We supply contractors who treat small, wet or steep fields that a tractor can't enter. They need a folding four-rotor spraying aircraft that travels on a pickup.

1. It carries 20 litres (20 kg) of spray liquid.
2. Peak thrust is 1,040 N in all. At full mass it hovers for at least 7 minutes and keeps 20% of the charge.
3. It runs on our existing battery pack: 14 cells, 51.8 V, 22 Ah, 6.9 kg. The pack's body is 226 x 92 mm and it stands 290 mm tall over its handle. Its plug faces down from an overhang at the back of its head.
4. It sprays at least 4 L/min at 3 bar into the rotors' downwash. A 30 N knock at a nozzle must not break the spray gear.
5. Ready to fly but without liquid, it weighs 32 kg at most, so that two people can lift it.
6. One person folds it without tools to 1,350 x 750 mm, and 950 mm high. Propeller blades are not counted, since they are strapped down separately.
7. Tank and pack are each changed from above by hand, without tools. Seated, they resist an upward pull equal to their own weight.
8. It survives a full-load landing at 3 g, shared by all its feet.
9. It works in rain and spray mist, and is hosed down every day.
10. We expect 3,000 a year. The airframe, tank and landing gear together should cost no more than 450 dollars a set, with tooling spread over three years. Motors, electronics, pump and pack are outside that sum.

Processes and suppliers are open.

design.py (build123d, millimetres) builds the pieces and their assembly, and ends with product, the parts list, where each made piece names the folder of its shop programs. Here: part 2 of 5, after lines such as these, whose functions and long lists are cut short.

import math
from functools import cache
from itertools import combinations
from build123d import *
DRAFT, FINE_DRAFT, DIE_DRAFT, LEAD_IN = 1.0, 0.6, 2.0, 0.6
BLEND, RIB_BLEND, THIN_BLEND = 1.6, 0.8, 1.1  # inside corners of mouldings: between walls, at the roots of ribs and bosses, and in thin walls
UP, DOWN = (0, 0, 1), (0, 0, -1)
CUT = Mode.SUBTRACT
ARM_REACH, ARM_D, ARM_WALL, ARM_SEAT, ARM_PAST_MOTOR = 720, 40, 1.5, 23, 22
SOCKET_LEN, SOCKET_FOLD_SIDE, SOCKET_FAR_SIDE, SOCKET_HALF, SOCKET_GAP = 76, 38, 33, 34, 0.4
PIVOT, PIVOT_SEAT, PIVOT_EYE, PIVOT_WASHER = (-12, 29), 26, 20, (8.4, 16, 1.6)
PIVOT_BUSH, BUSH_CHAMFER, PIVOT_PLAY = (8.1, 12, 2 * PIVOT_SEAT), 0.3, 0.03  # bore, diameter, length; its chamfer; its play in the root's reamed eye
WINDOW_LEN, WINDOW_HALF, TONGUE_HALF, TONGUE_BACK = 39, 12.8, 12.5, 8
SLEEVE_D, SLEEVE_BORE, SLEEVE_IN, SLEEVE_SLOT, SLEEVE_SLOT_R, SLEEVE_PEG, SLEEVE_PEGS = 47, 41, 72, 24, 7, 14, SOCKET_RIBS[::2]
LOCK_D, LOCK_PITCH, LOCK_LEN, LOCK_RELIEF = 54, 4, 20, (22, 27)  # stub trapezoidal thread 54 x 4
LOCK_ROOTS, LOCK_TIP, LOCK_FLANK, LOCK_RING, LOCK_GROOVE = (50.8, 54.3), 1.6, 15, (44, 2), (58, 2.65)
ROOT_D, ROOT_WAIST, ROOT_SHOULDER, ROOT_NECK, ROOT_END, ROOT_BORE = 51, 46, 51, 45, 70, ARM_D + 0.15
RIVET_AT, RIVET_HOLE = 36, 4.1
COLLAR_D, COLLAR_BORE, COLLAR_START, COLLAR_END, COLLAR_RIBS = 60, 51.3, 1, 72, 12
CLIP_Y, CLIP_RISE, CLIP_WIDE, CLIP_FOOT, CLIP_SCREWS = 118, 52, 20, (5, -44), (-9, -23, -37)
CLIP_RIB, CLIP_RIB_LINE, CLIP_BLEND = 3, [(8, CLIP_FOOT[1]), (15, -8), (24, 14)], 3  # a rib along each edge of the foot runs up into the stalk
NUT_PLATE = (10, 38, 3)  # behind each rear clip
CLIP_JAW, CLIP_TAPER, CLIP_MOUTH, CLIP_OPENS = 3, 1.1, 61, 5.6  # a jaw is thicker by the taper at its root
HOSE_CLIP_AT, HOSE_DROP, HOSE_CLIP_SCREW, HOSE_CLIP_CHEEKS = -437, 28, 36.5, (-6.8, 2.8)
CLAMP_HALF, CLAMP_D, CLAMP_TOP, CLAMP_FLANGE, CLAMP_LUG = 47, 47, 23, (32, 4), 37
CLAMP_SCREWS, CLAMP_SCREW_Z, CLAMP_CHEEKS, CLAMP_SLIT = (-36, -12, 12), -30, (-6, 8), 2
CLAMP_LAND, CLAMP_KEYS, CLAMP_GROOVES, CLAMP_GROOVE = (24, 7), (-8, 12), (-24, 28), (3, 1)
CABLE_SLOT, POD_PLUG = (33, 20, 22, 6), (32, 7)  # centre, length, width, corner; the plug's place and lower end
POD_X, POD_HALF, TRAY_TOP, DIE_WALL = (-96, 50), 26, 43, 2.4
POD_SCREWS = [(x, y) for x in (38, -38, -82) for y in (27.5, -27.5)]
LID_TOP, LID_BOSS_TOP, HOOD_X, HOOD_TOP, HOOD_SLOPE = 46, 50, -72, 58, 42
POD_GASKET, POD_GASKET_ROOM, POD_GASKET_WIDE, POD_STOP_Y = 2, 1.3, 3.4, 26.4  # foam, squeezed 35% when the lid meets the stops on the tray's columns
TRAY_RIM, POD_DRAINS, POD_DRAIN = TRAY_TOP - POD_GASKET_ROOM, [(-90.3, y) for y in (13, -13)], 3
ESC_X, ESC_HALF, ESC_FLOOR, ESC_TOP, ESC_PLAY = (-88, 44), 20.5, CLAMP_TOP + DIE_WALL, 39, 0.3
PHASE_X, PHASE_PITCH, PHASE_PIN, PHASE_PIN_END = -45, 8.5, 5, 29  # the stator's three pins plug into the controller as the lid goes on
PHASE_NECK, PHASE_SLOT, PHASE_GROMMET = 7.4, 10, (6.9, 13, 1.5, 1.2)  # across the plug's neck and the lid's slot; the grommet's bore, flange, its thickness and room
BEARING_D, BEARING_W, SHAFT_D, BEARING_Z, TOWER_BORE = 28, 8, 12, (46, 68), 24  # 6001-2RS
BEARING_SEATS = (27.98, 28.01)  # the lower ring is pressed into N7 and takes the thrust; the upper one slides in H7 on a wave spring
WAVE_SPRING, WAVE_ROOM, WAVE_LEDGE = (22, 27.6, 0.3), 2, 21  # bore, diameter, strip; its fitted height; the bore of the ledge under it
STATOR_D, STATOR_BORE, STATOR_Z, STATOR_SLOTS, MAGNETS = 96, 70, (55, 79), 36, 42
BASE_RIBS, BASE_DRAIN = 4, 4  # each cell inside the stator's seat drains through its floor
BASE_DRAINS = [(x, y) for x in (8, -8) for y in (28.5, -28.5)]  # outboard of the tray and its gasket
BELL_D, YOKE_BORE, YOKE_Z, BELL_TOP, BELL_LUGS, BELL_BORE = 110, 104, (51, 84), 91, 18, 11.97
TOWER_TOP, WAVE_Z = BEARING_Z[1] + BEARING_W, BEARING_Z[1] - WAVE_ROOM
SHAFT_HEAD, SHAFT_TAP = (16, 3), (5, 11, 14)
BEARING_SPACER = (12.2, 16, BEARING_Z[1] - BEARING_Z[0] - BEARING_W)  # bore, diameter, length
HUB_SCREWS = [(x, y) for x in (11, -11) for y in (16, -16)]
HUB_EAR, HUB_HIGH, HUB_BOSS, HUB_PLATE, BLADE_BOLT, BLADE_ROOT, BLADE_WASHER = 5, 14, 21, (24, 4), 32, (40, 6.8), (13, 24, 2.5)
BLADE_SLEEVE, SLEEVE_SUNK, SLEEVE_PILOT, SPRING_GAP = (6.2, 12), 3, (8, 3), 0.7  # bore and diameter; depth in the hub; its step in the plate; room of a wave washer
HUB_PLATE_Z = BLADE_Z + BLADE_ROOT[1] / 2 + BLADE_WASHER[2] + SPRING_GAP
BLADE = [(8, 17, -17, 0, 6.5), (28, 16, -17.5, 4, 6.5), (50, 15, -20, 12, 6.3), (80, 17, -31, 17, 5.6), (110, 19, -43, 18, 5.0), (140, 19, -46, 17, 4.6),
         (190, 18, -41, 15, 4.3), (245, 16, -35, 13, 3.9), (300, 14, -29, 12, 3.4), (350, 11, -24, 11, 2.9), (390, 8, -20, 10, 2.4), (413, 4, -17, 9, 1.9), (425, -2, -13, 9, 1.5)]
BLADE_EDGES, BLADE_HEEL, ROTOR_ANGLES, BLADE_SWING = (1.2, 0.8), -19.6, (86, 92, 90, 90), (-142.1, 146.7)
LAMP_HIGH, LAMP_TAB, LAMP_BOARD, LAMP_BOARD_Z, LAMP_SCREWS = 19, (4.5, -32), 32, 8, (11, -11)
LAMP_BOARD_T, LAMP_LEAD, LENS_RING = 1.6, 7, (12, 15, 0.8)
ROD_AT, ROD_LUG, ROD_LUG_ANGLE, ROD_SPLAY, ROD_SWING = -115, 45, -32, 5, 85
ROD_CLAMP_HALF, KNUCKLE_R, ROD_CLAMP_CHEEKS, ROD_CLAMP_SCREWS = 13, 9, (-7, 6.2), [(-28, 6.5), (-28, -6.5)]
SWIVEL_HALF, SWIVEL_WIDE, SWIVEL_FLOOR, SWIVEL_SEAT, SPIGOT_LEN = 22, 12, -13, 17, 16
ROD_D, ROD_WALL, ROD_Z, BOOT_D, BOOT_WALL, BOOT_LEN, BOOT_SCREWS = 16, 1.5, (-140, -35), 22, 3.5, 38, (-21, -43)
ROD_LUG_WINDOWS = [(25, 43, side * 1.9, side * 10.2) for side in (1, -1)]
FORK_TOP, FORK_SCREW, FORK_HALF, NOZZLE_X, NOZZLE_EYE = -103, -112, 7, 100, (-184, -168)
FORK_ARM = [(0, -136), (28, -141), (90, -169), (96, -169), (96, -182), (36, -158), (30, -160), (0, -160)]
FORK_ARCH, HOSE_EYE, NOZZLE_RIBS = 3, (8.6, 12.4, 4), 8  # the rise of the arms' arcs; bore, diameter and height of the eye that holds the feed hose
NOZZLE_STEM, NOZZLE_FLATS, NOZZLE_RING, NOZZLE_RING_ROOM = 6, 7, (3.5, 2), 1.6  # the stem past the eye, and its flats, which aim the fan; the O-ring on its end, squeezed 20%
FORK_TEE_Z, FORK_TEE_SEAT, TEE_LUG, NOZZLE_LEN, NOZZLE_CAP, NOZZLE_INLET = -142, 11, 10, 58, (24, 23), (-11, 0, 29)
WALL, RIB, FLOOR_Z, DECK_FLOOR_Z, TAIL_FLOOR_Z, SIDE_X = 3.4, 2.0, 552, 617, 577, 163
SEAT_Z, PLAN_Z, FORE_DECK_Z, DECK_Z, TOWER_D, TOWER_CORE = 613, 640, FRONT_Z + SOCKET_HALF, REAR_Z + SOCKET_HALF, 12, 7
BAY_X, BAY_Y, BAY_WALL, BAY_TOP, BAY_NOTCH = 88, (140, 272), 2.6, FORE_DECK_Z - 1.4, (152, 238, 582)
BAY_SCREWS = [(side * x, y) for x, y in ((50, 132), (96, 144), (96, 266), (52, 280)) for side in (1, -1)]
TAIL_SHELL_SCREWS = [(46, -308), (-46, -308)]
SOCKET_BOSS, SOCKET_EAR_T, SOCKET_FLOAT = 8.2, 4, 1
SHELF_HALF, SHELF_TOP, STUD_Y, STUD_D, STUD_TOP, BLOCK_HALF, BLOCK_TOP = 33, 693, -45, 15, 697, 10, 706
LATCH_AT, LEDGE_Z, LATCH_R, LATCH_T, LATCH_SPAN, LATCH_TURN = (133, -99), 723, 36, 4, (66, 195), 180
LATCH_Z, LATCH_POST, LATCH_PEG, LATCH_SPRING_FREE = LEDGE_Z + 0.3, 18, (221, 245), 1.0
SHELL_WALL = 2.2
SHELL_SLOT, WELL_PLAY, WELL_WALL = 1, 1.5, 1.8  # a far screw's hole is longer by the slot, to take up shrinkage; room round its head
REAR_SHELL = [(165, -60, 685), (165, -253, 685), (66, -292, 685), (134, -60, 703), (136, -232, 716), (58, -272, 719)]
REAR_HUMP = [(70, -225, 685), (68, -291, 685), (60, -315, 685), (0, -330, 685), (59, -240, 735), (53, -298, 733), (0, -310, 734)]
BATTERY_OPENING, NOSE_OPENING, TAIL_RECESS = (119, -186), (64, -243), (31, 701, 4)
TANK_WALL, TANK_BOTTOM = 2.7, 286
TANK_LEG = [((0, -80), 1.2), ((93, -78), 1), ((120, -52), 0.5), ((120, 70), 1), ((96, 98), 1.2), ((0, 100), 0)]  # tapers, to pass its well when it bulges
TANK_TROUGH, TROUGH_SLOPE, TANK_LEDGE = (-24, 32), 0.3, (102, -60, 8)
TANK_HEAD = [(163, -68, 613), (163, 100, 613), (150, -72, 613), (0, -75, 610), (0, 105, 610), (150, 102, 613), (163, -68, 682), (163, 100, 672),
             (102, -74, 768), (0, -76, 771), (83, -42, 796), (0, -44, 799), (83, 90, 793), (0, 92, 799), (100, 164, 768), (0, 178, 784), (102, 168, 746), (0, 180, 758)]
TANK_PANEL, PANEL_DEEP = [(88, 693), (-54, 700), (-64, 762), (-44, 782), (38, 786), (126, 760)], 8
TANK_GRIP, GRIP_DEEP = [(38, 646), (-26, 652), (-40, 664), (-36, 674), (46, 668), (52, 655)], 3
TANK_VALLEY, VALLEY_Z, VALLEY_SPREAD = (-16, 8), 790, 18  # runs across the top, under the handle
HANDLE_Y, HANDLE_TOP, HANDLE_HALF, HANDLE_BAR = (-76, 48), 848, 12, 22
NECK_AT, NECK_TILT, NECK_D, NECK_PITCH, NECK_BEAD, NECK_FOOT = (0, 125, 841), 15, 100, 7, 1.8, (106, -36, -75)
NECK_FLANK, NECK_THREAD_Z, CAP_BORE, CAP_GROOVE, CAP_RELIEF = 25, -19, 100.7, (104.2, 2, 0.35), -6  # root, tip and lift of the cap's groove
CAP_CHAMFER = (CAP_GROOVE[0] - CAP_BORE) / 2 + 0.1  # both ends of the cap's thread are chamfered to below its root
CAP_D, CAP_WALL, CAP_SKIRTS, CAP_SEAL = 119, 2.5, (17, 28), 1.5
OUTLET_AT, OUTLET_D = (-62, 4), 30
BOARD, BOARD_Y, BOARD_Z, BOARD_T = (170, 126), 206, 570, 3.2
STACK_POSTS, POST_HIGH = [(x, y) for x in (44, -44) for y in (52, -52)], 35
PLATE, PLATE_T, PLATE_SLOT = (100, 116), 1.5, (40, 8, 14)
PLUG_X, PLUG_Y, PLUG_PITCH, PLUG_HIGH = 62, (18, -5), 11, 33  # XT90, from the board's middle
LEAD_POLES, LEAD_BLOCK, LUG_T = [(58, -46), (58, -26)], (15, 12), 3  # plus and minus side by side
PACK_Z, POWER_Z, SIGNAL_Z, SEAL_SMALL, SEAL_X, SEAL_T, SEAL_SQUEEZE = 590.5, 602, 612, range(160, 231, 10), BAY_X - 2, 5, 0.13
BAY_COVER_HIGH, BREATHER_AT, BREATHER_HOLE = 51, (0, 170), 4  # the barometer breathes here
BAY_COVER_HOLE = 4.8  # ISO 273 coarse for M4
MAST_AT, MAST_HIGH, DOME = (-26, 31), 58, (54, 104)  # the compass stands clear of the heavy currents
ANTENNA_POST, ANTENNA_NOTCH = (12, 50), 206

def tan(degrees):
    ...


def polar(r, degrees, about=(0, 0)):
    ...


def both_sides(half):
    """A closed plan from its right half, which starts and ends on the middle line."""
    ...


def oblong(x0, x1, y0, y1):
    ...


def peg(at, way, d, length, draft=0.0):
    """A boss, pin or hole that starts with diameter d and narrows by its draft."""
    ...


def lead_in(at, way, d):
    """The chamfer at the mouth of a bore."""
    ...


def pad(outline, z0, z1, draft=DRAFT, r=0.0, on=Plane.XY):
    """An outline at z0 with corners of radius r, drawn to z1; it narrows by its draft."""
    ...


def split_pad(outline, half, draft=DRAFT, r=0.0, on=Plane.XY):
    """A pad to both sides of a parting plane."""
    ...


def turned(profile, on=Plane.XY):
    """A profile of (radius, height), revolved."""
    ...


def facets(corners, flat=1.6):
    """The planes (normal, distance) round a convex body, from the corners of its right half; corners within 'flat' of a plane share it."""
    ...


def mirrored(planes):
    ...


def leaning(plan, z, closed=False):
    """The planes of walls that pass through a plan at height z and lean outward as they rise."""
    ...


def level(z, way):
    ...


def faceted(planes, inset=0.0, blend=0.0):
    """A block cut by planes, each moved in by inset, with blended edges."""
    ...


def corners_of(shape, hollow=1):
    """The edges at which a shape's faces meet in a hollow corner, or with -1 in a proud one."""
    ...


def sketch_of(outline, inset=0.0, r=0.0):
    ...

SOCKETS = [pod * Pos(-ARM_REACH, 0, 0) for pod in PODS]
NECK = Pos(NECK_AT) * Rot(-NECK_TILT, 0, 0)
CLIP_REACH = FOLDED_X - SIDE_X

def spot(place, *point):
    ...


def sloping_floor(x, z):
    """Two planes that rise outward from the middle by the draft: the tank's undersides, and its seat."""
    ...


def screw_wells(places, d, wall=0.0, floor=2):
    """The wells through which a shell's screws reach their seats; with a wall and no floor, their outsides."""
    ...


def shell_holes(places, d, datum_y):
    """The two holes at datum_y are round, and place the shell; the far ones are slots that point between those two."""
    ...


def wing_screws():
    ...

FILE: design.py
@cache
def rear_shell_form(inset=0.0):
    top = lambda corners: [(n, d) for n, d in facets(corners) if n.Z > -0.5] + level(DECK_Z - 10, -1)
    corners = [spot(SOCKETS[3], x, y, 0) for x, y in ((1, -SOCKET_FAR_SIDE - 5), (1, SOCKET_FOLD_SIDE + 1), (-105, SOCKET_FOLD_SIDE + 1))]
    plan = [((130, -255), -30), *[((p.X, p.Y), -30) for p in corners], ((130, -160), -30)]
    roof = Vector(0.02, -0.02, 1).normalized()
    wing = faceted(leaning(plan, DECK_Z, closed=True) + [(roof, roof.dot(corners[0] + Vector(0, 0, SOCKET_HALF + 6)))] + level(DECK_Z - 10, -1), inset)
    openings = [faceted(leaning([((0, y), 2), ((x, y), 2), ((x, 0), 2), ((0, 0), 0)], DECK_Z) + level(600, -1) + level(800, 1), -inset) for x, y in (BATTERY_OPENING, NOSE_OPENING)]
    half, sill, deep = TAIL_RECESS
    recess = faceted(leaning([((0, -360), 0), ((half, -360), 4), ((half, -280), 0), ((0, -280), 0)], sill) + level(sill, -1) + level(760, 1), -inset)
    with BuildPart() as form:
        add([faceted(top(REAR_SHELL), inset), faceted(top(REAR_HUMP), inset), wing, wing.mirror(Plane.YZ)])
        add(recess - faceted([(n, d) for n, d in top(REAR_HUMP) if n.Y < -0.8], inset + deep), mode=CUT)
        add(openings, mode=CUT)
        add(faceted([(Vector(0, -1, -0.05).normalized(), 84 - 0.05 * DECK_Z)], -inset), mode=CUT)
    return form.part


def shelf_notch():
    """The battery socket's shelf passes under the hump's front wall."""
    half = SHELF_HALF + 2 * SOCKET_FLOAT
    return pad(oblong(-half, half, NOSE_OPENING[1] - 6, NOSE_OPENING[1] + 2), DECK_Z - 1, SHELF_TOP + 1, 3)


def latch_hole():
    return peg((*LATCH_AT, DECK_Z), UP, LATCH_POST + 3, 40, FINE_DRAFT)


def make_rear_shell():
    screws = (([(x, y, DECK_Z) for x, y in TAIL_SHELL_SCREWS], 3), (wing_screws(), 4))
    outsides = [well for places, d in screws for well in screw_wells(places, d, WELL_WALL, 0)]
    insides = [hole for places, d in screws for hole in screw_wells(places, d) + shell_holes(places, d, TAIL_SHELL_SCREWS[0][1])]
    with BuildPart() as shell:
        add(rear_shell_form())
        add(rear_shell_form(SHELL_WALL).cut(*outsides), mode=CUT)
        split(bisect_by=Plane.XY.offset(DECK_Z))
        fillet(corners_of(shell.part), THIN_BLEND)
        add(insides + [latch_hole(), shelf_notch()], mode=CUT)
    return shell.part


def clip_channel():
    """The room between the ribs of a clip's foot."""
    half = CLIP_WIDE / 2 - CLIP_RIB
    return pad(oblong(CLIP_FOOT[1] - 20, CLIP_RISE, -half, half), CLIP_FOOT[0] - 1, CLIP_REACH + 60, -FINE_DRAFT, on=Plane.YZ)


def under_stalk():
    (thick, end), (rib_x, rib_y) = CLIP_FOOT, CLIP_RIB_LINE[-1]
    return pad([(thick - 1, end - 20), (thick - 1, -1), (13, 4), (rib_x + 1.5, rib_y + 3), (200, rib_y + 3), (200, end - 20)], -CLIP_WIDE, CLIP_WIDE, 0)


def make_arm_clip():
    """Its ribbed foot lies on x = 0; the folded arm springs in between the jaws."""
    centre, back, outer, (foot, end) = (CLIP_REACH, CLIP_RISE), (CLIP_REACH - CLIP_TAPER, CLIP_RISE), ARM_D + 2 * CLIP_JAW, CLIP_FOOT
    pocket = [(12, 5.5), (42.5, 38.5), (CLIP_REACH - 15, CLIP_RISE - 6), (CLIP_REACH - 15, CLIP_RISE + 6.8), (37.3, 47.3), (9.5, 19.6)]
    heel_pocket = [(3, 1.5), (9, 4.6), (6.6, 16.7), (3, 13.2)]
    mouth = [centre, polar(40, -CLIP_MOUTH, centre), (CLIP_REACH + 50, CLIP_RISE), polar(40, CLIP_MOUTH, centre)]
    with BuildSketch() as stalk:
        Polygon((0, end), (foot, end), (foot, -2), (14, 3), (44, 36), (CLIP_REACH - 18, CLIP_RISE - 10), (CLIP_REACH - 18, CLIP_RISE + 9), (36, 50), (4, 18), (0, 18), align=None)
        fillet(stalk.vertices().sort_by_distance((foot, -2, 0))[0], CLIP_BLEND)
    with BuildPart() as clip:
        extrude(stalk.sketch, amount=CLIP_WIDE / 2, both=True, taper=FINE_DRAFT)
        channel = (clip_channel() & under_stalk()) - clip.part
        on_stalk = channel.edges().filter_by(lambda edge: clip.part.is_inside(edge @ 0.5, 0.01))
        rib_roots = on_stalk.filter_by(lambda edge: abs(edge.center().Z) > CLIP_WIDE / 4 and edge.center().Y > end + 1)
        add(split_pad([(0, end), *CLIP_RIB_LINE, (0, CLIP_RIB_LINE[-1][1])], CLIP_WIDE / 2, FINE_DRAFT))
        add(channel.fillet(THIN_BLEND, rib_roots), mode=CUT)
        for side in (1, -1):
            add(peg((*back, 0), (0, 0, side), outer, CLIP_WIDE / 2, DRAFT))
            jaws = peg((*back, 0), (0, 0, side), outer, CLIP_WIDE, DRAFT)
            add([pad(outline, side * (CLIP_WIDE / 2 + 1), side * 1.5) - jaws for outline in (pocket, heel_pocket)], mode=CUT)
        pocket_floors = clip.faces().filter_by(Plane.XY).filter_by(lambda face: abs(face.center().Z) < 2)
        fillet(corners_of(clip.part).filter_by(lambda edge: any(corner in pocket_floors.vertices() for corner in edge.vertices())), THIN_BLEND)
        for side in (1, -1):
            add(peg((*centre, 0), (0, 0, side), ARM_D + 0.1, CLIP_WIDE, -DRAFT), mode=CUT)
            add(pad(mouth, side * CLIP_WIDE, 0), mode=CUT)
        add([peg((-1, y, 0), (1, 0, 0), 4.3, foot + 2) for y in CLIP_SCREWS], mode=CUT)
    return clip.part


NUT_PLATE_HOLES = [y - CLIP_SCREWS[1] for y in CLIP_SCREWS]


def make_clip_nut_plate():
    """Bonded inside the body's wall, so that a rear clip is changed from outside."""
    with BuildPart() as plate:
        with BuildSketch():
            Rectangle(*NUT_PLATE[:2])
            with Locations(*[(0, y) for y in NUT_PLATE_HOLES]):
                Circle(2, mode=CUT)
        extrude(amount=NUT_PLATE[2])
    return plate.part


def bay_plan(grow):
    return oblong(-BAY_X - grow, BAY_X + grow, BAY_Y[0] - grow, BAY_Y[1] + grow)


def make_bay_cover():
    seat, top, (dome, high) = FORE_DECK_Z, FORE_DECK_Z + BAY_COVER_HIGH, DOME
    mast = (MAST_AT[0], BOARD_Y + MAST_AT[1])
    with BuildPart() as cover:
        add(pad(bay_plan(5.5), seat, seat + SHELL_WALL, r=8))
        add([peg((x, y, seat), UP, TOWER_D, SHELL_WALL, DRAFT) for x, y in BAY_SCREWS])
        add(pad(bay_plan(-1), seat + 1, top, 2, r=12))
        fillet(cover.edges().group_by(Axis.Z)[-1], THIN_BLEND + SHELL_WALL)
        add(peg((*mast, top - 1), UP, dome, seat + high - top + 1, 2))
        fillet(cover.edges().group_by(Axis.Z)[-1], THIN_BLEND + SHELL_WALL)
        add([pad(bay_plan(-1 - SHELL_WALL), seat - 1, top - SHELL_WALL, 2, r=10), peg((*mast, top - 3), UP, dome - 2 * SHELL_WALL, seat + high - top + 3 - SHELL_WALL, 2)], mode=CUT)
        fillet(corners_of(cover.part), THIN_BLEND)
        add([peg((x, y, seat), UP, BAY_COVER_HOLE, 5) for x, y in BAY_SCREWS] + [peg((*BREATHER_AT, top - 5), UP, BREATHER_HOLE, 6)], mode=CUT)
    return cover.part


def bay_gasket_plan():
    with BuildSketch() as plan:
        add(sketch_of(bay_plan(BAY_WALL + 0.3), r=4))
        add(sketch_of(bay_plan(-3.5), r=6), mode=CUT)
    return plan.sketch


def make_bay_gasket():
    with BuildPart() as gasket:
        extrude(bay_gasket_plan(), amount=2)
    return gasket.part


def seal_plan(pack):
    """Lies in a notch of the bay's wall and grips each lead: x runs along the wall, y up. The right one takes the pack's leads too."""
    # The fitter slits each hole to the top edge, so that leads lay in with their plugs on; the slits close
    back, front, sill = BAY_NOTCH
    lean = (BAY_TOP - sill) * tan(2)
    leads = [(BOARD_Y + y + side * PLUG_PITCH / 2, POWER_Z, 5) for y in PLUG_Y for side in (1, -1)] + [(y, SIGNAL_Z, 3) for y in SEAL_SMALL[pack:]]
    with BuildSketch() as plan:
        Polygon((back + lean - 0.2, sill), (front - lean + 0.2, sill), (front + 0.2, BAY_TOP), (back - 0.2, BAY_TOP), align=None)
        fillet(plan.vertices().group_by(Axis.Y)[0], THIN_BLEND)
        for y, z, d in leads + [(BOARD_Y + y, PACK_Z, 9) for _, y in LEAD_POLES if pack]:
            with Locations((y, z)):
                Circle(round((1 - SEAL_SQUEEZE) * d, 1) / 2, mode=CUT)
    return plan.sketch


def make_left_cable_seal():
    with BuildPart() as seal:
        extrude(seal_plan(False), amount=SEAL_T)
    return seal.part


def make_right_cable_seal():
    with BuildPart() as seal:
        extrude(seal_plan(True), amount=SEAL_T)
    return seal.part


def avionics_plate_plan():
    with BuildSketch() as plan:
        RectangleRounded(*PLATE, 6)
        with Locations(*STACK_POSTS):
            Circle(1.7, mode=CUT)
        with Locations((0, PLATE_SLOT[2])):
            SlotOverall(*PLATE_SLOT[:2], mode=CUT)
    return plan.sketch


def make_avionics_plate():
    with BuildPart() as plate:
        extrude(avionics_plate_plan(), amount=PLATE_T)
    return plate.part


PLUG_PLACES = [(side * PLUG_X, y) for y in PLUG_Y for side in (-1, 1)]
PLUG_PIN, LEAD_PIN, PUMP_PLUG, MODULE_PLUG = 4.8, 10, (-60, -46), (-60, 40)


def make_power_board():
    with BuildPart() as board:
        with BuildSketch():
            RectangleRounded(*BOARD, 5)
            with Locations(*STACK_POSTS):
                Circle(1.6, mode=CUT)
            with Locations(*PLUG_PLACES), GridLocations(0, PLUG_PITCH, 1, 2):
                Circle(PLUG_PIN / 2, mode=CUT)
            with Locations(*LEAD_POLES):
                Circle(LEAD_PIN / 2, mode=CUT)
        extrude(amount=BOARD_T)
    return board.part


def make_antenna_post():
    d, high = ANTENNA_POST
    with BuildPart() as post:
        add(turned([(0, -6), (1.5, -6), (2, -5.5), (2, -1.3), (1.5, -1.3), (1.5, 0), (d / 2, 0), (d / 2, high), (3.1, high), (3.1, high + 2), (4, high + 2), (4, high + 7), (3, high + 8), (0, high + 8)]))
    return post.part


# ---------------------------------------------------------------- tank


def helix(r, deep, tip, flank, pitch, z, turns=1.0):
    """A right-hand ridge or groove that is 'tip' wide at radius r, and widens by its flanks to radius r + deep."""
    mouth = tip / 2 + abs(deep) * tan(flank)
    section = Face(Wire.make_polygon([(r, 0, -tip / 2), (r + deep, 0, -mouth), (r + deep, 0, mouth), (r, 0, tip / 2)]))
    return Solid.sweep(section, Wire([Edge.make_helix(pitch, pitch * turns, r)]), is_frenet=True).moved(Pos(0, 0, z))


def tank_ledge(inset):
    """The notch in the right rear edge that the latch turns into."""
    x, y, high = TANK_LEDGE
    faces = [((-1, 0.3, 0), (x, y - 8, 0)), ((-0.05, 1, 0), (x, y, 0)), ((-0.01, 0, -1), (LATCH_AT[0] - LATCH_R, 0, LEDGE_Z - 0.6)), ((-0.1, 0.3, 1), (x, y, LEDGE_Z + high)),
             ((1, 0, 0), (200, 0, 0)), ((0, -1, 0), (0, -100, 0))]
    return faceted([(Vector(n).normalized(), Vector(n).normalized().dot(Vector(at))) for n, at in faces], -inset, 3 + inset)


def tank_recess(planes, toward, outline, deep, inset):
    """A panel with bevelled sides, sunk into the face that looks that way."""
    slope, slope_at = max(planes, key=lambda plane: plane[0].dot(Vector(toward)))
    on_slope = [Vector((slope_at - slope.Y * y - slope.Z * z) / slope.X, y, z) for y, z in outline]
    bevels = [((slope.cross(b - a).normalized() - slope * 1.3).normalized(), a) for a, b in zip(on_slope, on_slope[1:] + on_slope[:1])]
    return faceted([(n, n.dot(a)) for n, a in bevels] + [(-slope, deep - slope_at), (slope, slope_at + 3)], -inset)


def tank_valley(inset):
    """The right half of the valley under the handle, which widens and falls toward the side."""
    back, front = TANK_VALLEY
    faces = [((-tan(2), 0, -1), (0, 0, VALLEY_Z)), ((-tan(2), -0.5, -1), (0, back, VALLEY_Z)), ((-tan(VALLEY_SPREAD), 1, -0.9), (0, front, VALLEY_Z)),
             ((0, 0, 1), (0, 0, VALLEY_Z + 10)), ((1, 0, 0), (120, 0, 0)), ((-1, 0, 0), (-1, 0, 0))]
    return faceted([(Vector(n).normalized(), Vector(n).normalized().dot(Vector(at))) for n, at in faces], -inset)


@cache
def tank_form(inset=0.0):
    """The blown skin, or with the wall as inset the room inside it. Every face leans away from the parting at x = 0."""
    right = lambda planes: [(n, d) for n, d in planes if n.X > -1e-6] + [(Vector(-1, 0, 0), 20)]
    trough = [Vector(0.03, side * TROUGH_SLOPE, -1).normalized() for side in (-1, 1)]
    leg = leaning(TANK_LEG, SEAT_Z) + level(630, 1) + sloping_floor(0, TANK_BOTTOM) + mirrored([(n, n.dot(Vector(0, y, TANK_BOTTOM))) for n, y in zip(trough, TANK_TROUGH)])
    head = [(n, d) for n, d in facets(TANK_HEAD) if n.Z > -0.9] + sloping_floor(SIDE_X, SEAT_Z)
    panel, grip = tank_recess(head, (0.83, 0, 0.55), TANK_PANEL, PANEL_DEEP, inset), tank_recess(head, (1, 0, 0), TANK_GRIP, GRIP_DEEP, inset)
    back, front = HANDLE_Y
    loop = [(back, 740), (front + 8, 740), (front - 3, HANDLE_TOP), (back + 3, HANDLE_TOP)]
    eye = [(back + HANDLE_BAR + 1, 797), (front - HANDLE_BAR, 797), (front - HANDLE_BAR - 3, HANDLE_TOP - HANDLE_BAR + 3), (back + HANDLE_BAR + 2, HANDLE_TOP - HANDLE_BAR + 3)]
    with BuildPart() as handle:
        extrude(Plane.YZ * sketch_of(loop, inset, 12 - inset), amount=HANDLE_HALF - inset, taper=2)
        extrude(Plane.YZ * sketch_of(eye, -inset, 6 + inset), amount=HANDLE_HALF + 1, taper=-2, mode=CUT)
        fillet(handle.edges().group_by(Axis.X)[-1], 5.5 - inset)
    (foot, shoulder, sunk), mouth, r = NECK_FOOT, 1 if inset else 0, NECK_D / 2 - inset
    neck = turned([(0, mouth), (r, mouth), (r, shoulder + 6), (foot / 2 - inset, shoulder), (foot / 2 - inset, sunk), (0, sunk)]).moved(NECK)
    with BuildPart() as form:
        add(faceted(right(head), inset, 6 - inset).split(Plane.YZ))
        for limb, blend in ((faceted(right(leg), inset, 9 - inset), 1.8), (handle.part, 2), (neck, 2)):
            add(limb.split(Plane.YZ))
            fillet(form.edges(Select.NEW).filter_by(lambda edge: edge.center().X > 0.1), blend + inset)
        add(grip, mode=CUT)
        fillet(form.edges(Select.NEW), 4 - inset)
        add(panel, mode=CUT)
        add(tank_valley(inset), mode=CUT)
        fillet(form.edges(Select.NEW).filter_by(lambda edge: edge.length > 10).sort_by(Axis.X)[-2:], 2)  # the valley's lip
        mirror(about=Plane.YZ)
        add(tank_ledge(inset), mode=CUT)
        if inset:  # the blown wall is round inside the ledge's sharp rim
            fillet(form.edges(Select.NEW), 4 - inset)
    return form.part


def tank_outside():
    return tank_form().fuse(helix(NECK_D / 2 + NECK_BEAD, -NECK_BEAD - 0.4, 1.4, NECK_FLANK, NECK_PITCH, NECK_THREAD_Z, 1.5).moved(NECK))


OUTLET = Pos(*OUTLET_AT, TANK_BOTTOM + abs(OUTLET_AT[0]) * tan(DRAFT)) * Rot(0, DRAFT, 0)


def make_tank():
    with BuildPart() as tank:
        add(tank_outside())
        add(tank_form(TANK_WALL), mode=CUT)
        add(peg((0, 0, -1), UP, OUTLET_D, 6).moved(OUTLET), mode=CUT)
    return tank.part

def make_filler_cap(threaded=True):  # its thread is cut, not unscrewed from a core
    """Its origin is the mouth of the neck."""
    bore, roof, (short, long), (root, tip, lift) = CAP_BORE / 2, CAP_SEAL, CAP_SKIRTS, CAP_GROOVE
    top, rim, skirt = roof + CAP_WALL, CAP_D / 2, root / 2 + 1.8
    relief = bore + CAP_CHAMFER
    inside = ([(bore - 0.6, roof), (bore - 0.6, roof - 0.2), (relief, roof - 0.2), (relief, CAP_RELIEF), (bore, CAP_RELIEF - CAP_CHAMFER), (bore, CAP_CHAMFER - long), (relief, -long)] if threaded
              else [(bore - 0.6, roof), (bore - 0.1, -long)])
    with BuildPart() as cap:
        add(turned([(3, roof), *inside, (skirt, -long), (skirt + 0.4, roof), (rim - CAP_WALL - 0.4, roof), (rim - CAP_WALL + 0.2, -short), (rim, -short), (rim - 0.4, top - 2), (rim - 2.4, top), (3, top)]))
        for k in range(-2, 3) if threaded else []:
            add(helix(root / 2, -2.2, tip, NECK_FLANK, NECK_PITCH, NECK_THREAD_Z + lift + k * NECK_PITCH, 1 if k < 2 else 0.15), mode=CUT)
    return cap.part


def make_cap_gasket():
    with BuildPart() as gasket:
        with BuildSketch():
            Circle(NECK_D / 2 + 1)
            Circle(NECK_D / 2 - 7, mode=CUT)
        extrude(amount=2)
    return gasket.part


# ---------------------------------------------------------------- arms


def make_lock_sleeve():
    r, bore = SLEEVE_D / 2, SLEEVE_BORE / 2
    with BuildPart() as sleeve:
        add(turned([(bore, -SLEEVE_IN), (r - 0.5, -SLEEVE_IN), (r, 0.5 - SLEEVE_IN), (r, 0), (LOCK_D / 2 - 1, 0), (LOCK_D / 2, 1), (LOCK_D / 2, LOCK_LEN - 1.5), (LOCK_D / 2 - 1.5, LOCK_LEN), (bore, LOCK_LEN)], Plane.YZ))
        for z in range(-LOCK_PITCH, LOCK_LEN + 2, LOCK_PITCH):
            add(helix(LOCK_ROOTS[0] / 2, 1.9, LOCK_TIP, LOCK_FLANK, LOCK_PITCH, z).moved(Plane.YZ.location), mode=CUT)
        with BuildSketch(Plane.XZ):
            with Locations((30 - SLEEVE_SLOT, 0)):
                RectangleRounded(60, 2 * WINDOW_HALF, SLEEVE_SLOT_R)
        extrude(amount=-LOCK_D, mode=CUT)
        add([peg((x, 0, -30), UP, SLEEVE_PEG, 60) for x in SLEEVE_PEGS], mode=CUT)
    return sleeve.part


def cross_holes(x, d):
    """A hole through both sides of the arm."""
    return peg((x, -ARM_D, 0), (0, 1, 0), d, 2 * ARM_D)


def make_arm_root(machined=True):
    """The tongue swings in the sleeve's slot; the cup holds the tube by glue and two rivets, whose heads lie in its waist."""
    r, waist, neck, step, under_thread = ROOT_D / 2, ROOT_WAIST / 2, ROOT_NECK / 2, (ROOT_D - ROOT_WAIST) / 2, LOCK_ROOTS[0] / 2 - 0.1
    tongue = [(ARM_SEAT - 1, TONGUE_BACK), (ARM_SEAT - 1, r + 1), (0.4, r + 1), (-4, 33), (-18, 23), (-3, TONGUE_BACK)]
    pocket = [(LOCK_LEN - 2, TONGUE_BACK + 3), (LOCK_LEN - 2, 19.5), (0, 19.5), (-3, 23), (-4.5, 23), (-9, 19), (-1.6, TONGUE_BACK + 3)]
    seat = (peg((ARM_SEAT, 0, 0), (1, 0, 0), ROOT_BORE, ROOT_END) if machined else peg((ROOT_END, 0, 0), (-1, 0, 0), ARM_D - 0.4, ROOT_END - ARM_SEAT, DRAFT))
    with BuildPart() as cup:
        add(turned([(0, LOCK_LEN), (r, LOCK_LEN), (r, LOCK_LEN + 5), (waist, LOCK_LEN + 5 + step), (waist, ROOT_SHOULDER - 4 - step), (r, ROOT_SHOULDER - 4), (r, ROOT_SHOULDER),
                    (neck, ROOT_SHOULDER), (neck - 0.3, ROOT_END - 1.5), (neck - 0.9, ROOT_END), (0, ROOT_END)], Plane.YZ))
        add(split_pad(oblong(0, LOCK_LEN, TONGUE_BACK - 0.5, ROOT_D), ROOT_D, -FINE_DRAFT), mode=CUT)
    with BuildPart() as root:
        add(split_pad(tongue, TONGUE_HALF, DIE_DRAFT))
        add(turned([(under_thread, 0.4), (40, -8), (40, ARM_SEAT), (under_thread, ARM_SEAT)], Plane.YZ), mode=CUT)
        for side in (1, -1):
            add(peg((*PIVOT, 0), (0, 0, side), PIVOT_EYE, TONGUE_HALF, DIE_DRAFT))
            add(pad(pocket, side * (TONGUE_HALF + 1), side * 1.5, DIE_DRAFT), mode=CUT)
        add(cup.part)
        add([seat, lead_in((ROOT_END, 0, 0), (-1, 0, 0), ARM_D)], mode=CUT)
        add(peg((LOCK_LEN - 1, 0, 0), (1, 0, 0), 34, 6, -DIE_DRAFT) & pad(oblong(-30, TONGUE_BACK - 1, -30, 30), ARM_SEAT + 1, LOCK_LEN - 1, DIE_DRAFT, on=Plane.YZ), mode=CUT)
        if machined:
            add([peg((*PIVOT, -TONGUE_HALF), UP, PIVOT_BUSH[1] + PIVOT_PLAY, 2 * TONGUE_HALF), cross_holes(RIVET_AT, RIVET_HOLE)], mode=CUT)
            add([lead_in((*PIVOT, side * TONGUE_HALF), (0, 0, -side), PIVOT_BUSH[1]) for side in (1, -1)], mode=CUT)
        else:
            add([peg((*PIVOT, 0), side, PIVOT_BUSH[1] - 1.8, TONGUE_HALF, -2.5) for side in (UP, DOWN)], mode=CUT)
    return root.part


def make_pivot_bush():
    """Runs through both ears and the tongue's reamed eye, and takes the bolt's squeeze off the plastic. It has play in the ears, so that the collar draws the root flat onto its sleeve."""
    with BuildPart() as bush:
        add(turned_sleeve(*PIVOT_BUSH))
        chamfer(bush.edges().filter_by(GeomType.CIRCLE).group_by(SortBy.RADIUS)[-1], BUSH_CHAMFER)
    return bush.part


def make_lock_collar(threaded=True):  # its thread is cut, not unscrewed from a core
    """An O-ring in its lip drags on the root's neck, so that it can't walk loose."""
    r, lip, bore, relief, (groove, wide) = COLLAR_D / 2, ROOT_NECK / 2 + 0.1, COLLAR_BORE / 2, LOCK_ROOTS[1] / 2 + 0.1, LOCK_GROOVE
    inside = ([(bore, ROOT_SHOULDER), (bore, LOCK_RELIEF[1]), (relief, LOCK_RELIEF[1]), (relief, LOCK_RELIEF[0]), (bore, LOCK_RELIEF[0] - relief + bore), (bore, COLLAR_START + 1.4)] if threaded
              else [(bore - 0.6, ROOT_SHOULDER), (bore - 0.1, COLLAR_START + 1.5)]) + [(bore + 1.4, COLLAR_START)]
    with BuildPart() as collar:
        add(turned([(r, COLLAR_START), (r - 0.5, 46), (r - 2.4, 58), (r - 3.2, COLLAR_END - 1), (r - 4, COLLAR_END), (lip, COLLAR_END), (lip + 0.2, ROOT_SHOULDER), *inside]))
        grip = peg((r - 3.7, 0, COLLAR_START), UP, 9, 43, FINE_DRAFT) - peg((0, 0, 0), UP, COLLAR_D - 4, 50)
        add([grip.rotate(Axis.Z, 360 * k / COLLAR_RIBS) for k in range(COLLAR_RIBS)])
        for z in range(-LOCK_PITCH // 2, LOCK_RELIEF[0] + 1, LOCK_PITCH) if threaded else []:
            add(helix(LOCK_ROOTS[1] / 2, -1.8, LOCK_TIP, LOCK_FLANK, LOCK_PITCH, z, 1 if z < LOCK_RELIEF[0] else 0.6), mode=CUT)
        if threaded:
            add(peg((0, 0, groove), UP, LOCK_RING[0] + 2 * LOCK_RING[1], wide), mode=CUT)
    return collar.part


def slit_ring(wall, half):
    """A ring for the arm tube, drafted from its middle."""
    return peg((0, 0, 0), UP, ARM_D + 2 * wall, half, DRAFT) + peg((0, 0, 0), DOWN, ARM_D + 2 * wall, half, DRAFT)


def waisted_hole(at, d, half):
    return [peg((*at, 0), side, d, half + 1, -0.7) for side in (UP, DOWN)]


def make_hose_clip():
    with BuildPart() as clip:
        add(slit_ring(2.4, 4))
        add([peg((HOSE_DROP, 0, 0), side, 13, 4, DRAFT) for side in (UP, DOWN)])
        add(split_pad(oblong(20, HOSE_CLIP_SCREW + 3.5, *HOSE_CLIP_CHEEKS), 4, FINE_DRAFT))
        add(waisted_hole((0, 0), ARM_D, 4) + waisted_hole((HOSE_DROP, 0), 8.4, 4), mode=CUT)
        add([pad(oblong(10, 50, -0.8, 0.8), side, 0) for side in (5, -5)], mode=CUT)
        add([peg((HOSE_CLIP_SCREW, 0, 0), (0, 1, 0), 3.1, 6), peg((HOSE_CLIP_SCREW, 0, 0), (0, -1, 0), 2.4, 7)], mode=CUT)
    return clip.part


# ---------------------------------------------------------------- spray rods


def lug_windows():
    """They leave three ribs on the back of the rod clamp's lug."""
    return [pad(oblong(*window), -11, -60, -DRAFT, on=Plane.XZ) for window in ROD_LUG_WINDOWS]


def make_rod_clamp():
    """Its lug has two flats that stop the swivel, hanging and raised."""
    pivot, hanging = (ROD_LUG, 0), ROD_SPLAY - 90 - ROD_LUG_ANGLE
    low, high = polar(KNUCKLE_R, hanging, pivot), polar(KNUCKLE_R, hanging + ROD_SWING, pivot)
    with BuildSketch() as lug:
        with BuildLine():
            Polyline(high, polar(11, hanging + ROD_SWING + 90, high), (16, 15), (16, -15), polar(11, hanging - 90, low), low)
            ThreePointArc(low, polar(KNUCKLE_R, hanging + ROD_SWING / 2, pivot), high)
        make_face()
    with BuildSketch() as pocket:
        offset(lug.sketch, amount=-2.4)
        Circle(ARM_D / 2 + 3.2, mode=CUT)
        with Locations(pivot):
            Circle(4.4, mode=CUT)
    with BuildPart() as clamp:
        add(slit_ring(3.4, ROD_CLAMP_HALF))
        extrude(lug.sketch, amount=ROD_CLAMP_HALF, both=True, taper=FINE_DRAFT)
        add(split_pad(oblong(-32.5, -19, *ROD_CLAMP_CHEEKS), ROD_CLAMP_HALF, FINE_DRAFT))
        for side in (1, -1):
            extrude(pocket.sketch.moved(Pos(0, 0, side * ROD_CLAMP_HALF)), amount=ROD_CLAMP_HALF - 1.6, dir=(0, 0, -side), taper=FINE_DRAFT, mode=CUT)
        fillet(corners_of(clamp.part), RIB_BLEND)
        add(waisted_hole((0, 0), ARM_D, ROD_CLAMP_HALF), mode=CUT)
        add([pad(oblong(-40, -10, -1, 1), side * (ROD_CLAMP_HALF + 1), 0, FINE_DRAFT) for side in (1, -1)], mode=CUT)
        add(waisted_hole(pivot, 4.1, ROD_CLAMP_HALF) + lug_windows(), mode=CUT)
        for x, z in ROD_CLAMP_SCREWS:
            add([peg((x, 0, z), (0, 1, 0), 3.1, 8), peg((x, 0, z), (0, -1, 0), 2.4, 8)], mode=CUT)
    return clamp.part


def spigot_hollow():
    return peg((0, 0, SWIVEL_FLOOR - SPIGOT_LEN), UP, 10, SPIGOT_LEN, DRAFT)


def make_rod_swivel():
    gap = ROD_CLAMP_HALF
    with BuildPart() as swivel:
        add(split_pad(oblong(-SWIVEL_HALF, SWIVEL_HALF, SWIVEL_FLOOR, KNUCKLE_R), SWIVEL_WIDE, FINE_DRAFT, 2, Plane.XZ))
        add([pad(oblong(-gap - 0.14, gap + 0.14, -KNUCKLE_R - 0.15, 20), side * (SWIVEL_WIDE + 1), 0, FINE_DRAFT, on=Plane.XZ) for side in (1, -1)], mode=CUT)
        add([pad(oblong(-9.5, 9.5, -10, 6.5), side * (SWIVEL_HALF + 1), side * SWIVEL_SEAT, r=2, on=Plane.YZ) for side in (1, -1)], mode=CUT)
        add(peg((0, 0, SWIVEL_FLOOR + 1), DOWN, ROD_D, SPIGOT_LEN + 1))
        chamfer(swivel.edges().group_by(Axis.Z)[0], 1)
        add(spigot_hollow(), mode=CUT)
        add(peg((-30, 0, 0), (1, 0, 0), 4.2, 60), mode=CUT)
        add(peg((0, -10, BOOT_SCREWS[0]), (0, 1, 0), 2.4, 20), mode=CUT)
    return swivel.part


def tube(d, wall, z0, z1):
    return turned(oblong(d / 2 - wall, d / 2, z0, z1))


def make_rod_boot():
    with BuildPart() as boot:
        add(tube(BOOT_D, BOOT_WALL, SWIVEL_FLOOR - BOOT_LEN, SWIVEL_FLOOR))
        add([peg((0, 0, z), (0, -1, 0), 2.5, BOOT_D) for z in BOOT_SCREWS], mode=CUT)
    return boot.part


def make_spray_rod():
    with BuildPart() as rod:
        add(tube(ROD_D, ROD_WALL, *ROD_Z))
        add([peg((0, -10, z), (0, 1, 0), 2.4, 20) for z in (BOOT_SCREWS[1], FORK_SCREW)], mode=CUT)
    return rod.part


HOSE_EYE_AT = (0, FORK_TEE_SEAT + 7, FORK_TOP)


def fork_bores():
    """The rod's seat with the hose's eye, and the eyes for the two nozzles."""
    seat = turned([(0, ROD_Z[0] - 2.4), (5, ROD_Z[0] - 2.4), (5.2, ROD_Z[0]), (ROD_D / 2 + 0.03, ROD_Z[0]), (ROD_D / 2 + 0.4, FORK_TOP - LEAD_IN), (ROD_D / 2 + 0.4 + LEAD_IN, FORK_TOP), (0, FORK_TOP)])
    eye = peg((0, 0, 0), UP, 8.2, 100, -FINE_DRAFT) & pad(oblong(-8, 8, -NOZZLE_FLATS / 2 - 0.1, NOZZLE_FLATS / 2 + 0.1), 0, 100, -FINE_DRAFT)
    return [[seat, peg(HOSE_EYE_AT, DOWN, HOSE_EYE[0], HOSE_EYE[2], DRAFT)]] + [[eye.moved(Pos(x, 0, NOZZLE_EYE[0]))] for x in (NOZZLE_X, -NOZZLE_X)]


def arched(outline, arcs):
    """An outline on the XZ plane whose named sides rise in arcs."""
    with BuildSketch(Plane.XZ) as plan:
        with BuildLine():
            for k, (a, b) in enumerate(zip(outline, outline[1:] + outline[:1])):
                SagittaArc(*sorted((a, b)), FORK_ARCH) if k in arcs else Line(a, b)
        make_face()
    return plan.sketch


def make_spray_fork():
    pocket = [(12.6, -140.6), (27.5, -143.5), (89, -171.2), (92, -171.4), (92, -177.6), (36.5, -155.3), (29.5, -157.3), (12.6, -157.3)]
    pockets, tee_screw, (_, eye, high) = [arched([(end * x, z) for x, z in pocket], (1, 4)) for end in (1, -1)], FORK_TEE_Z - TEE_LUG, HOSE_EYE
    hose_eye = peg(HOSE_EYE_AT, DOWN, eye, high) + pad(oblong(-eye, eye, 0, HOSE_EYE_AT[1]), FORK_TOP, FORK_TOP - high, 0)
    with BuildPart() as fork:
        extrude(arched(both_sides(FORK_ARM), (1, 4, 9, 12)), amount=FORK_HALF)
        draft(fork.faces().filter_by(Plane.XZ, reverse=True), Plane.XZ, DRAFT)
        mirror(about=Plane.XZ)
        add(peg((0, 0, FORK_TOP), DOWN, ROD_D + 6, FORK_TOP - ROD_Z[0] + 3))
        add([peg((0, 0, FORK_SCREW), (0, side, 0), 8.5, 12, DRAFT) for side in (1, -1)])
        add([peg((x, 0, NOZZLE_EYE[0]), UP, 16, NOZZLE_EYE[1] - NOZZLE_EYE[0]) for x in (NOZZLE_X, -NOZZLE_X)])
        for side in (1, -1):
            for plan in pockets:
                extrude(plan.moved(Pos(0, side * (FORK_HALF + 1), 0)), amount=FORK_HALF - 0.6, dir=(0, -side, 0), taper=DRAFT, mode=CUT)
            add(pad(oblong(-10.2, 10.2, -157.3, -143.6), side * (FORK_HALF + 1), side * 1.6, on=Plane.XZ), mode=CUT)
        add([peg((0, 0, tee_screw), (0, side, 0), 6.6, high, DRAFT) for side, high in ((1, FORK_TEE_SEAT), (-1, FORK_HALF))])
        add(hose_eye & pad(oblong(-eye / 2, eye / 2, FORK_TOP - high, FORK_TOP + 1), 0, -HOSE_EYE_AT[1] - eye / 2, FINE_DRAFT, on=Plane.XZ))
        add(sum(fork_bores(), []), mode=CUT)
        add([peg((0, 0, FORK_SCREW), (0, -1, 0), 3.1, 13), peg((0, 0, FORK_SCREW), (0, 1, 0), 2.4, 13)], mode=CUT)
        add([peg((0, 0, tee_screw), (0, side, 0), 2.3, 13, -0.52) for side in (1, -1)], mode=CUT)
    return fork.part


# ---------------------------------------------------------------- propulsion pods


def tube_clamp_section():
    (wide, thick), r = CLAMP_FLANGE, CLAMP_D / 2
    with BuildSketch() as section:
        Circle(r)
        Polygon(*oblong(-wide, wide, CLAMP_TOP - thick, CLAMP_TOP), align=None)
        Polygon(*oblong(-20, 20, 5, CLAMP_TOP), align=None)
        Polygon(*oblong(*CLAMP_CHEEKS, -CLAMP_LUG, -15), align=None)
        Rectangle(2 * CLAMP_LAND[0], 2 * CLAMP_LAND[1])
        Polygon(*oblong(-wide, wide, CLAMP_TOP, 30), align=None, mode=CUT)
        fillet(section.vertices().filter_by(lambda v: abs(v.X) > 5.5 and abs(v.Y) > CLAMP_LAND[1] + 1), 1.2)
        Circle(ARM_D / 2, mode=CUT)
    return section.sketch


def cable_slot(z0, z1, draft):
    x, long, wide, r = CABLE_SLOT
    return pad(oblong(x - long / 2, x + long / 2, -wide / 2, wide / 2), z0, z1, draft, r)


def make_tube_clamp():
    """Two screws in each side enter holes in the tube, and so set the motor upright and at its station."""
    with BuildPart() as clamp:
        extrude(Plane.YZ * tube_clamp_section(), amount=CLAMP_HALF, both=True)
        add([cable_slot(10, 30, 0), pad(oblong(-60, 60, -CLAMP_SLIT / 2, CLAMP_SLIT / 2), -50, -10, 0)], mode=CUT)
        add([peg((x, y, 15), UP, 4.5, 10) for x, y in POD_SCREWS[:4]], mode=CUT)
        for x in CLAMP_SCREWS:
            add([peg((x, 0, CLAMP_SCREW_Z), (0, -1, 0), 4.5, 10), peg((x, 0, CLAMP_SCREW_Z), (0, 1, 0), 4, 10)], mode=CUT)
        add([peg((CLAMP_HALF, *LAMP_TAB), (-1, 0, 0), 2.5, 11)] + [cross_holes(x, 4) for x in CLAMP_KEYS], mode=CUT)
        with Locations(*[(x, side * CLAMP_LAND[0], 0) for x in CLAMP_GROOVES for side in (1, -1)]):
            Box(CLAMP_GROOVE[0], 2 * CLAMP_GROOVE[1], ARM_D / 2, mode=CUT)
    return clamp.part


def pod_plan(inset=0.0, end=POD_X[1]):
    return oblong(POD_X[0] + inset, end - inset, inset - POD_HALF, POD_HALF - inset)


def make_controller_tray():
    """Its rim carries the gasket, and the lid is drawn down onto the stops on its columns. Pads on its walls locate the controller."""
    inside, wall, high = pad(pod_plan(DIE_WALL / 2), TRAY_RIM, CLAMP_TOP, DIE_DRAFT, 4.8), DIE_WALL, TRAY_RIM - CLAMP_TOP
    pads = [peg((x, y, ESC_FLOOR), UP, 2 * (abs(y) - ESC_HALF - ESC_PLAY), TRAY_RIM - ESC_FLOOR, DIE_DRAFT) for x, y in POD_SCREWS]
    pads += [peg((x + end * (5 + ESC_PLAY), 0, ESC_FLOOR), UP, 10, 6, DIE_DRAFT) for x, end in zip(ESC_X, (-1, 1))]
    with BuildPart() as tray:
        add(pad(pod_plan(), TRAY_RIM, CLAMP_TOP, DIE_DRAFT, 6))
        add(pad(pod_plan(wall), TRAY_RIM, ESC_FLOOR, DIE_DRAFT, 3.6), mode=CUT)
        fillet(tray.edges().group_by(Axis.Z)[1], 1)
        add([peg((x, y, TRAY_RIM), DOWN, 10, high, DIE_DRAFT) - inside for x, y in POD_SCREWS])
        add([shape & inside for shape in pads])
        add([peg((x, y, TRAY_RIM), UP, 10, POD_GASKET_ROOM, DIE_DRAFT) - pad(oblong(*POD_X, -POD_STOP_Y, POD_STOP_Y), TRAY_RIM, TRAY_TOP, -DIE_DRAFT) for x, y in POD_SCREWS])
        add([peg((x, y, TRAY_TOP), DOWN, 5.4, TRAY_TOP - CLAMP_TOP, 1.3) for x, y in POD_SCREWS], mode=CUT)
        add([cable_slot(CLAMP_TOP + 4, CLAMP_TOP - 1, DIE_DRAFT)] + [peg((*p, CLAMP_TOP), UP, POD_DRAIN, wall + 1, -DIE_DRAFT) for p in POD_DRAINS], mode=CUT)
    return tray.part


def pod_gasket_plan():
    """Runs round the rim, inboard of the screws."""
    with BuildSketch() as plan:
        add(sketch_of(pod_plan(), r=6))
        add(sketch_of(pod_plan(POD_GASKET_WIDE), r=6 - POD_GASKET_WIDE), mode=CUT)
        with Locations(*POD_SCREWS):
            Circle(6)
        add(sketch_of(pod_plan(), r=6), mode=Mode.INTERSECT)
        with Locations(*POD_SCREWS):
            Circle(2.9, mode=CUT)
    return plan.sketch


def make_pod_gasket():
    with BuildPart() as gasket:
        extrude(pod_gasket_plan(), amount=POD_GASKET)
    return gasket.part


def round_pins(wide, z0, z1, draft=0.0):
    """An oblong with round ends, so wide, round the three phase pins."""
    with BuildPart() as block:
        with BuildSketch(Plane.XY.offset(z0)), Locations((PHASE_X, 0)):
            SlotCenterToCenter(2 * PHASE_PITCH, wide, 90)
        extrude(amount=z1 - z0, taper=draft)
    return block.part


def make_phase_grommet():
    """Is squeezed between the phase plug's neck and the lid's slot; the plug's head presses its flange onto the lid."""
    bore, flange, thick, _ = PHASE_GROMMET
    with BuildPart() as grommet:
        add([round_pins(PHASE_SLOT, TRAY_TOP, LID_TOP), round_pins(flange, LID_TOP, LID_TOP + thick)])
        add(round_pins(bore, TRAY_TOP, LID_TOP + thick), mode=CUT)
    return grommet.part


def hood(inset, z):
    """The hood over the controller's capacitors, with its front sloping toward the motor."""
    slope = Plane((HOOD_X, 0, HOOD_TOP), z_dir=(tan(HOOD_SLOPE), 0, 1)).offset(-inset)
    return pad(pod_plan(inset, 0), z, HOOD_TOP - inset, DIE_DRAFT, 6 - inset).split(slope, Keep.BOTTOM)


def make_motor_base(machined=True):
    seat, stock = STATOR_BORE / 2, 0 if machined else 0.5
    shoulder, low, high = STATOR_Z[0] + stock, BEARING_Z[0] + BEARING_W - stock, WAVE_Z + stock
    lean = lambda deep: 0 if machined else deep * tan(1.3)
    (lower, upper), throat, ledge = [d / 2 - stock for d in BEARING_SEATS], TOWER_BORE / 2, WAVE_LEDGE / 2
    with BuildPart() as base:
        add(pad(pod_plan(), TRAY_TOP, LID_TOP, DIE_DRAFT, 6))
        add(hood(0, TRAY_TOP))
        add([peg((x, y, TRAY_TOP), UP, 10, LID_BOSS_TOP - TRAY_TOP, DIE_DRAFT) for x, y in POD_SCREWS])
        add(turned([(0, TRAY_TOP), (seat + 2.2, TRAY_TOP), (seat + 1.8, shoulder), (seat + stock + lean(24), shoulder), (seat + stock, STATOR_Z[1] - LEAD_IN - stock),
                    (seat - LEAD_IN, STATOR_Z[1]), (seat - 2, STATOR_Z[1]), (seat - 2.8, LID_TOP), (18, LID_TOP), (17, TOWER_TOP), (0, TOWER_TOP)]))
        for k in range(BASE_RIBS):
            add(pad(oblong(16, seat - 1, -1.7, 1.7), LID_TOP - 1, STATOR_Z[1] - 6, 1.5).rotate(Axis.Z, 360 * k / BASE_RIBS))
        add([peg((x, y, LID_TOP), DOWN, BASE_DRAIN, LID_TOP - TRAY_TOP, DIE_DRAFT) for x, y in BASE_DRAINS], mode=CUT)
        add(hood(DIE_WALL + 0.3, TRAY_TOP - 1), mode=CUT)
        add(turned([(0, TRAY_TOP), (lower + lean(4), TRAY_TOP), (lower - lean(7), low), (throat + 0.2, low), (throat, WAVE_Z - 4), (ledge, WAVE_Z - 2.5), (ledge - 0.1, high), (upper - lean(6), high),
                    (upper + lean(4), TOWER_TOP), (0, TOWER_TOP)]), mode=CUT)
        add([lead_in((0, 0, TRAY_TOP), UP, BEARING_D), lead_in((0, 0, TOWER_TOP), DOWN, BEARING_D)], mode=CUT)
        add(round_pins(PHASE_SLOT, TRAY_TOP, LID_TOP, DIE_DRAFT), mode=CUT)
        if machined:
            add([peg((x, y, TRAY_TOP), UP, 4, LID_BOSS_TOP - TRAY_TOP) for x, y in POD_SCREWS], mode=CUT)
    return base.part


BELL_SPIGOT = (YOKE_BORE - 0.06, YOKE_Z[1] - 3.5)


def make_rotor_bell(machined=True):
    r, under, (spigot, spigot_z) = BELL_D / 2, BELL_TOP - 2.5, BELL_SPIGOT
    with BuildPart() as bell:
        add(turned([(0, BELL_TOP), (r - 6, BELL_TOP), (r - 0.1, under), (r, under - 2), (r - 3, under - 2), (r - 7, under), (11.3, under), (11, TOWER_TOP + 2.5), (8.2, TOWER_TOP + 2.5), (8, TOWER_TOP), (0, TOWER_TOP)]))
        # The lugs carry the magnet ring, and the slots between them are the motor's fan
        ring = turned([(r - 6.8, under), (r - 2, under), (r - 0.05, under - 2), (r - 0.15, YOKE_Z[1]), (spigot / 2 + (0 if machined else 0.7), YOKE_Z[1]), (spigot / 2 + (0 if machined else 0.5), spigot_z), (r - 6.4, spigot_z)])
        lug = ring & pad(oblong(40, 60, -3.2, 3.2), BELL_TOP, 70, DIE_DRAFT)
        add([lug.rotate(Axis.Z, 360 * k / BELL_LUGS) for k in range(BELL_LUGS)])
        add([pad(oblong(10, r - 5.5, -1.4, 1.4), under + 1, under - 4, DIE_DRAFT).rotate(Axis.Z, 60 * k) for k in range(6)])
        add([peg((x, y, under + 1), DOWN, 8.6, 7.5, DIE_DRAFT) for x, y in HUB_SCREWS])
        if machined:
            add([peg((0, 0, 70), UP, BELL_BORE, 24)] + [peg((x, y, 70), UP, 4, 24) for x, y in HUB_SCREWS], mode=CUT)
        else:
            add(peg((0, 0, TOWER_TOP), UP, 11, BELL_TOP - TOWER_TOP - 3, DIE_DRAFT), mode=CUT)
    return bell.part


SHAFT_END = BEARING_Z[0] + 0.5


def make_motor_shaft():
    r, (head, high), (tap, thread, drilled) = SHAFT_D / 2, SHAFT_HEAD, SHAFT_TAP
    with BuildPart() as shaft:
        add(turned([(tap / 2, SHAFT_END), (r - 0.5, SHAFT_END), (r, SHAFT_END + 0.5), (r, BELL_TOP), (head / 2, BELL_TOP), (head / 2, BELL_TOP + high - 0.5), (head / 2 - 0.5, BELL_TOP + high),
                    (0, BELL_TOP + high), (0, SHAFT_END + drilled + 1.26), (2.1, SHAFT_END + drilled), (2.1, SHAFT_END + thread), (tap / 2, SHAFT_END + thread)]))
    return shaft.part


def turned_sleeve(bore, d, length):
    with BuildPart() as sleeve:
        with BuildSketch():
            Circle(d / 2)
            Circle(bore / 2, mode=CUT)
        extrude(amount=length)
    return sleeve.part


def make_bearing_spacer():
    """Lets the shaft's screw clamp both inner rings; only the wave spring preloads the balls."""
    return turned_sleeve(*BEARING_SPACER)


BLADE_SLEEVE_LEN = HUB_PLATE_Z - BELL_TOP - HUB_HIGH + SLEEVE_SUNK


def make_blade_sleeve():
    """Stands in the hub and the plate and is clamped between them, so that the bolt isn't bent and the blade isn't pinched."""
    (bore, d), (pilot, high), top = BLADE_SLEEVE, SLEEVE_PILOT, BLADE_SLEEVE_LEN
    with BuildPart() as sleeve:
        add(turned([(bore / 2, 0), (d / 2, 0), (d / 2, top), (pilot / 2, top), (pilot / 2, top + high - 0.4), (pilot / 2 - 0.4, top + high), (bore / 2, top + high)]))
    return sleeve.part


def make_propeller_hub(tapped=True):
    with BuildPart() as hub:
        add(pad([(BLADE_BOLT, -8), (BLADE_BOLT, 8), (19, 11), (16, 21.5), (-16, 21.5), (-19, 11), (-BLADE_BOLT, 8), (-BLADE_BOLT, -8), (-19, -11), (-16, -21.5), (16, -21.5), (19, -11)], 0, HUB_EAR, DIE_DRAFT))
        add([peg((x, 0, 0), UP, HUB_BOSS, HUB_HIGH, DIE_DRAFT) for x in (BLADE_BOLT, -BLADE_BOLT)])
        add([pad(oblong(side * 10, side * 26, -2, 2), 1, HUB_HIGH - 1, DIE_DRAFT) for side in (1, -1)])
        add(peg((0, 0, 0), UP, SHAFT_HEAD[0] + 0.4, HUB_EAR, DIE_DRAFT), mode=CUT)
        add([peg((x, y, 0), UP, 4.7, HUB_EAR, DIE_DRAFT) for x, y in HUB_SCREWS], mode=CUT)
        for x in (BLADE_BOLT, -BLADE_BOLT):
            add(peg((x, 0, 0), UP, 6, HUB_HIGH) if tapped else peg((x, 0, 0), UP, 4.6, HUB_HIGH, DIE_DRAFT), mode=CUT)
            add(peg((x, 0, HUB_HIGH), DOWN, BLADE_SLEEVE[1] + 0.03, SLEEVE_SUNK) if tapped else peg((x, 0, HUB_HIGH), DOWN, BLADE_SLEEVE[1] - 0.6, SLEEVE_SUNK - 0.3, 4), mode=CUT)
    return hub.part


def make_hub_plate():
    with BuildPart() as plate:
        with BuildSketch():
            SlotCenterToCenter(2 * BLADE_BOLT, HUB_PLATE[0])
            with Locations((BLADE_BOLT, 0), (-BLADE_BOLT, 0)):
                Circle(SLEEVE_PILOT[0] / 2 + 0.05, mode=CUT)
        extrude(amount=HUB_PLATE[1])
    return plate.part


def blade_line(row, side):
    """Points along a section's back (side 1), face (-1) or mean line (0), from the leading edge."""
    x, lead, trail, pitch, thick = row
    points = []
    for f in (0, 0.06, 0.16, 0.32, 0.52, 0.76, 1):
        y, swell = lead + (trail - lead) * f, 2.6 * math.sqrt(f) * (1 - f)
        edge = BLADE_EDGES[0] + (BLADE_EDGES[1] - BLADE_EDGES[0]) * f
        camber = pitch / 130 * (lead - trail) * f * (1 - f)
        points.append((x, y, y * tan(pitch) + camber + side * (edge + (thick - 1.1) * swell) / 2))
    return points


def make_blade():
    """Turns anticlockwise; its origin is the middle of its eye."""
    sections = []
    for row in BLADE:
        back, face = blade_line(row, 1), blade_line(row, -1)
        steps = list(range(len(back)))
        sections.append(Wire([Edge.make_spline(back, parameters=steps), Edge.make_line(back[-1], face[-1]), Edge.make_spline(face[::-1], parameters=steps), Edge.make_line(face[0], back[0])]))
    with BuildPart() as blade:
        add(Solid.make_loft(sections))
        add([peg((0, 0, 0), side, BLADE_ROOT[0], BLADE_ROOT[1] / 2, 2) & split_pad(oblong(BLADE_HEEL, 20, -20, 20), 5, FINE_DRAFT) for side in (UP, DOWN)])
        add(peg((0, 0, -5), UP, BLADE_SLEEVE[1] + 0.2, 10), mode=CUT)
    return blade.part


def make_mirrored_blade():
    with BuildPart() as blade:
        add(make_blade())
        mirror(about=Plane.XZ, mode=Mode.REPLACE)
    return blade.part


def make_lamp_cover():
    with BuildPart() as cover:
        add(turned([(17.8, -4), (19.7, -4), (19.85, 0), (CLAMP_D / 2 - 0.6, 0), (CLAMP_D / 2 - 0.7, 2), (19.8, 2), (19.3, LAMP_HIGH - 3), (16.5, LAMP_HIGH), (0, LAMP_HIGH),
                    (0, LAMP_HIGH - 2), (15.6, LAMP_HIGH - 2), (17.3, LAMP_HIGH - 4)]))
        add(turned([(LENS_RING[0], LAMP_HIGH), (LENS_RING[1], LAMP_HIGH), (LENS_RING[1] - 0.8, LAMP_HIGH + LENS_RING[2]), (LENS_RING[0] + 0.8, LAMP_HIGH + LENS_RING[2])]))
        add([pad(oblong(18.6, 22.3, -0.9, 0.9), 1, LAMP_HIGH - 5).rotate(Axis.Z, 30 * k + 15) for k in range(12)])
        add(pad([(-9, -20.5), (-7, -37.5), (10, -37.5), (11, -19.5)], 0, 2, r=1.5))
        add([peg((x, 0, LAMP_HIGH - 1), DOWN, 5.4, LAMP_HIGH - 1 - LAMP_BOARD_Z, DRAFT) for x in LAMP_SCREWS])
        add([peg((x, 0, LAMP_BOARD_Z), UP, 1.8, 7) for x in LAMP_SCREWS] + [peg((*LAMP_TAB, -1), UP, 3.2, 4)], mode=CUT)
    return cover.part
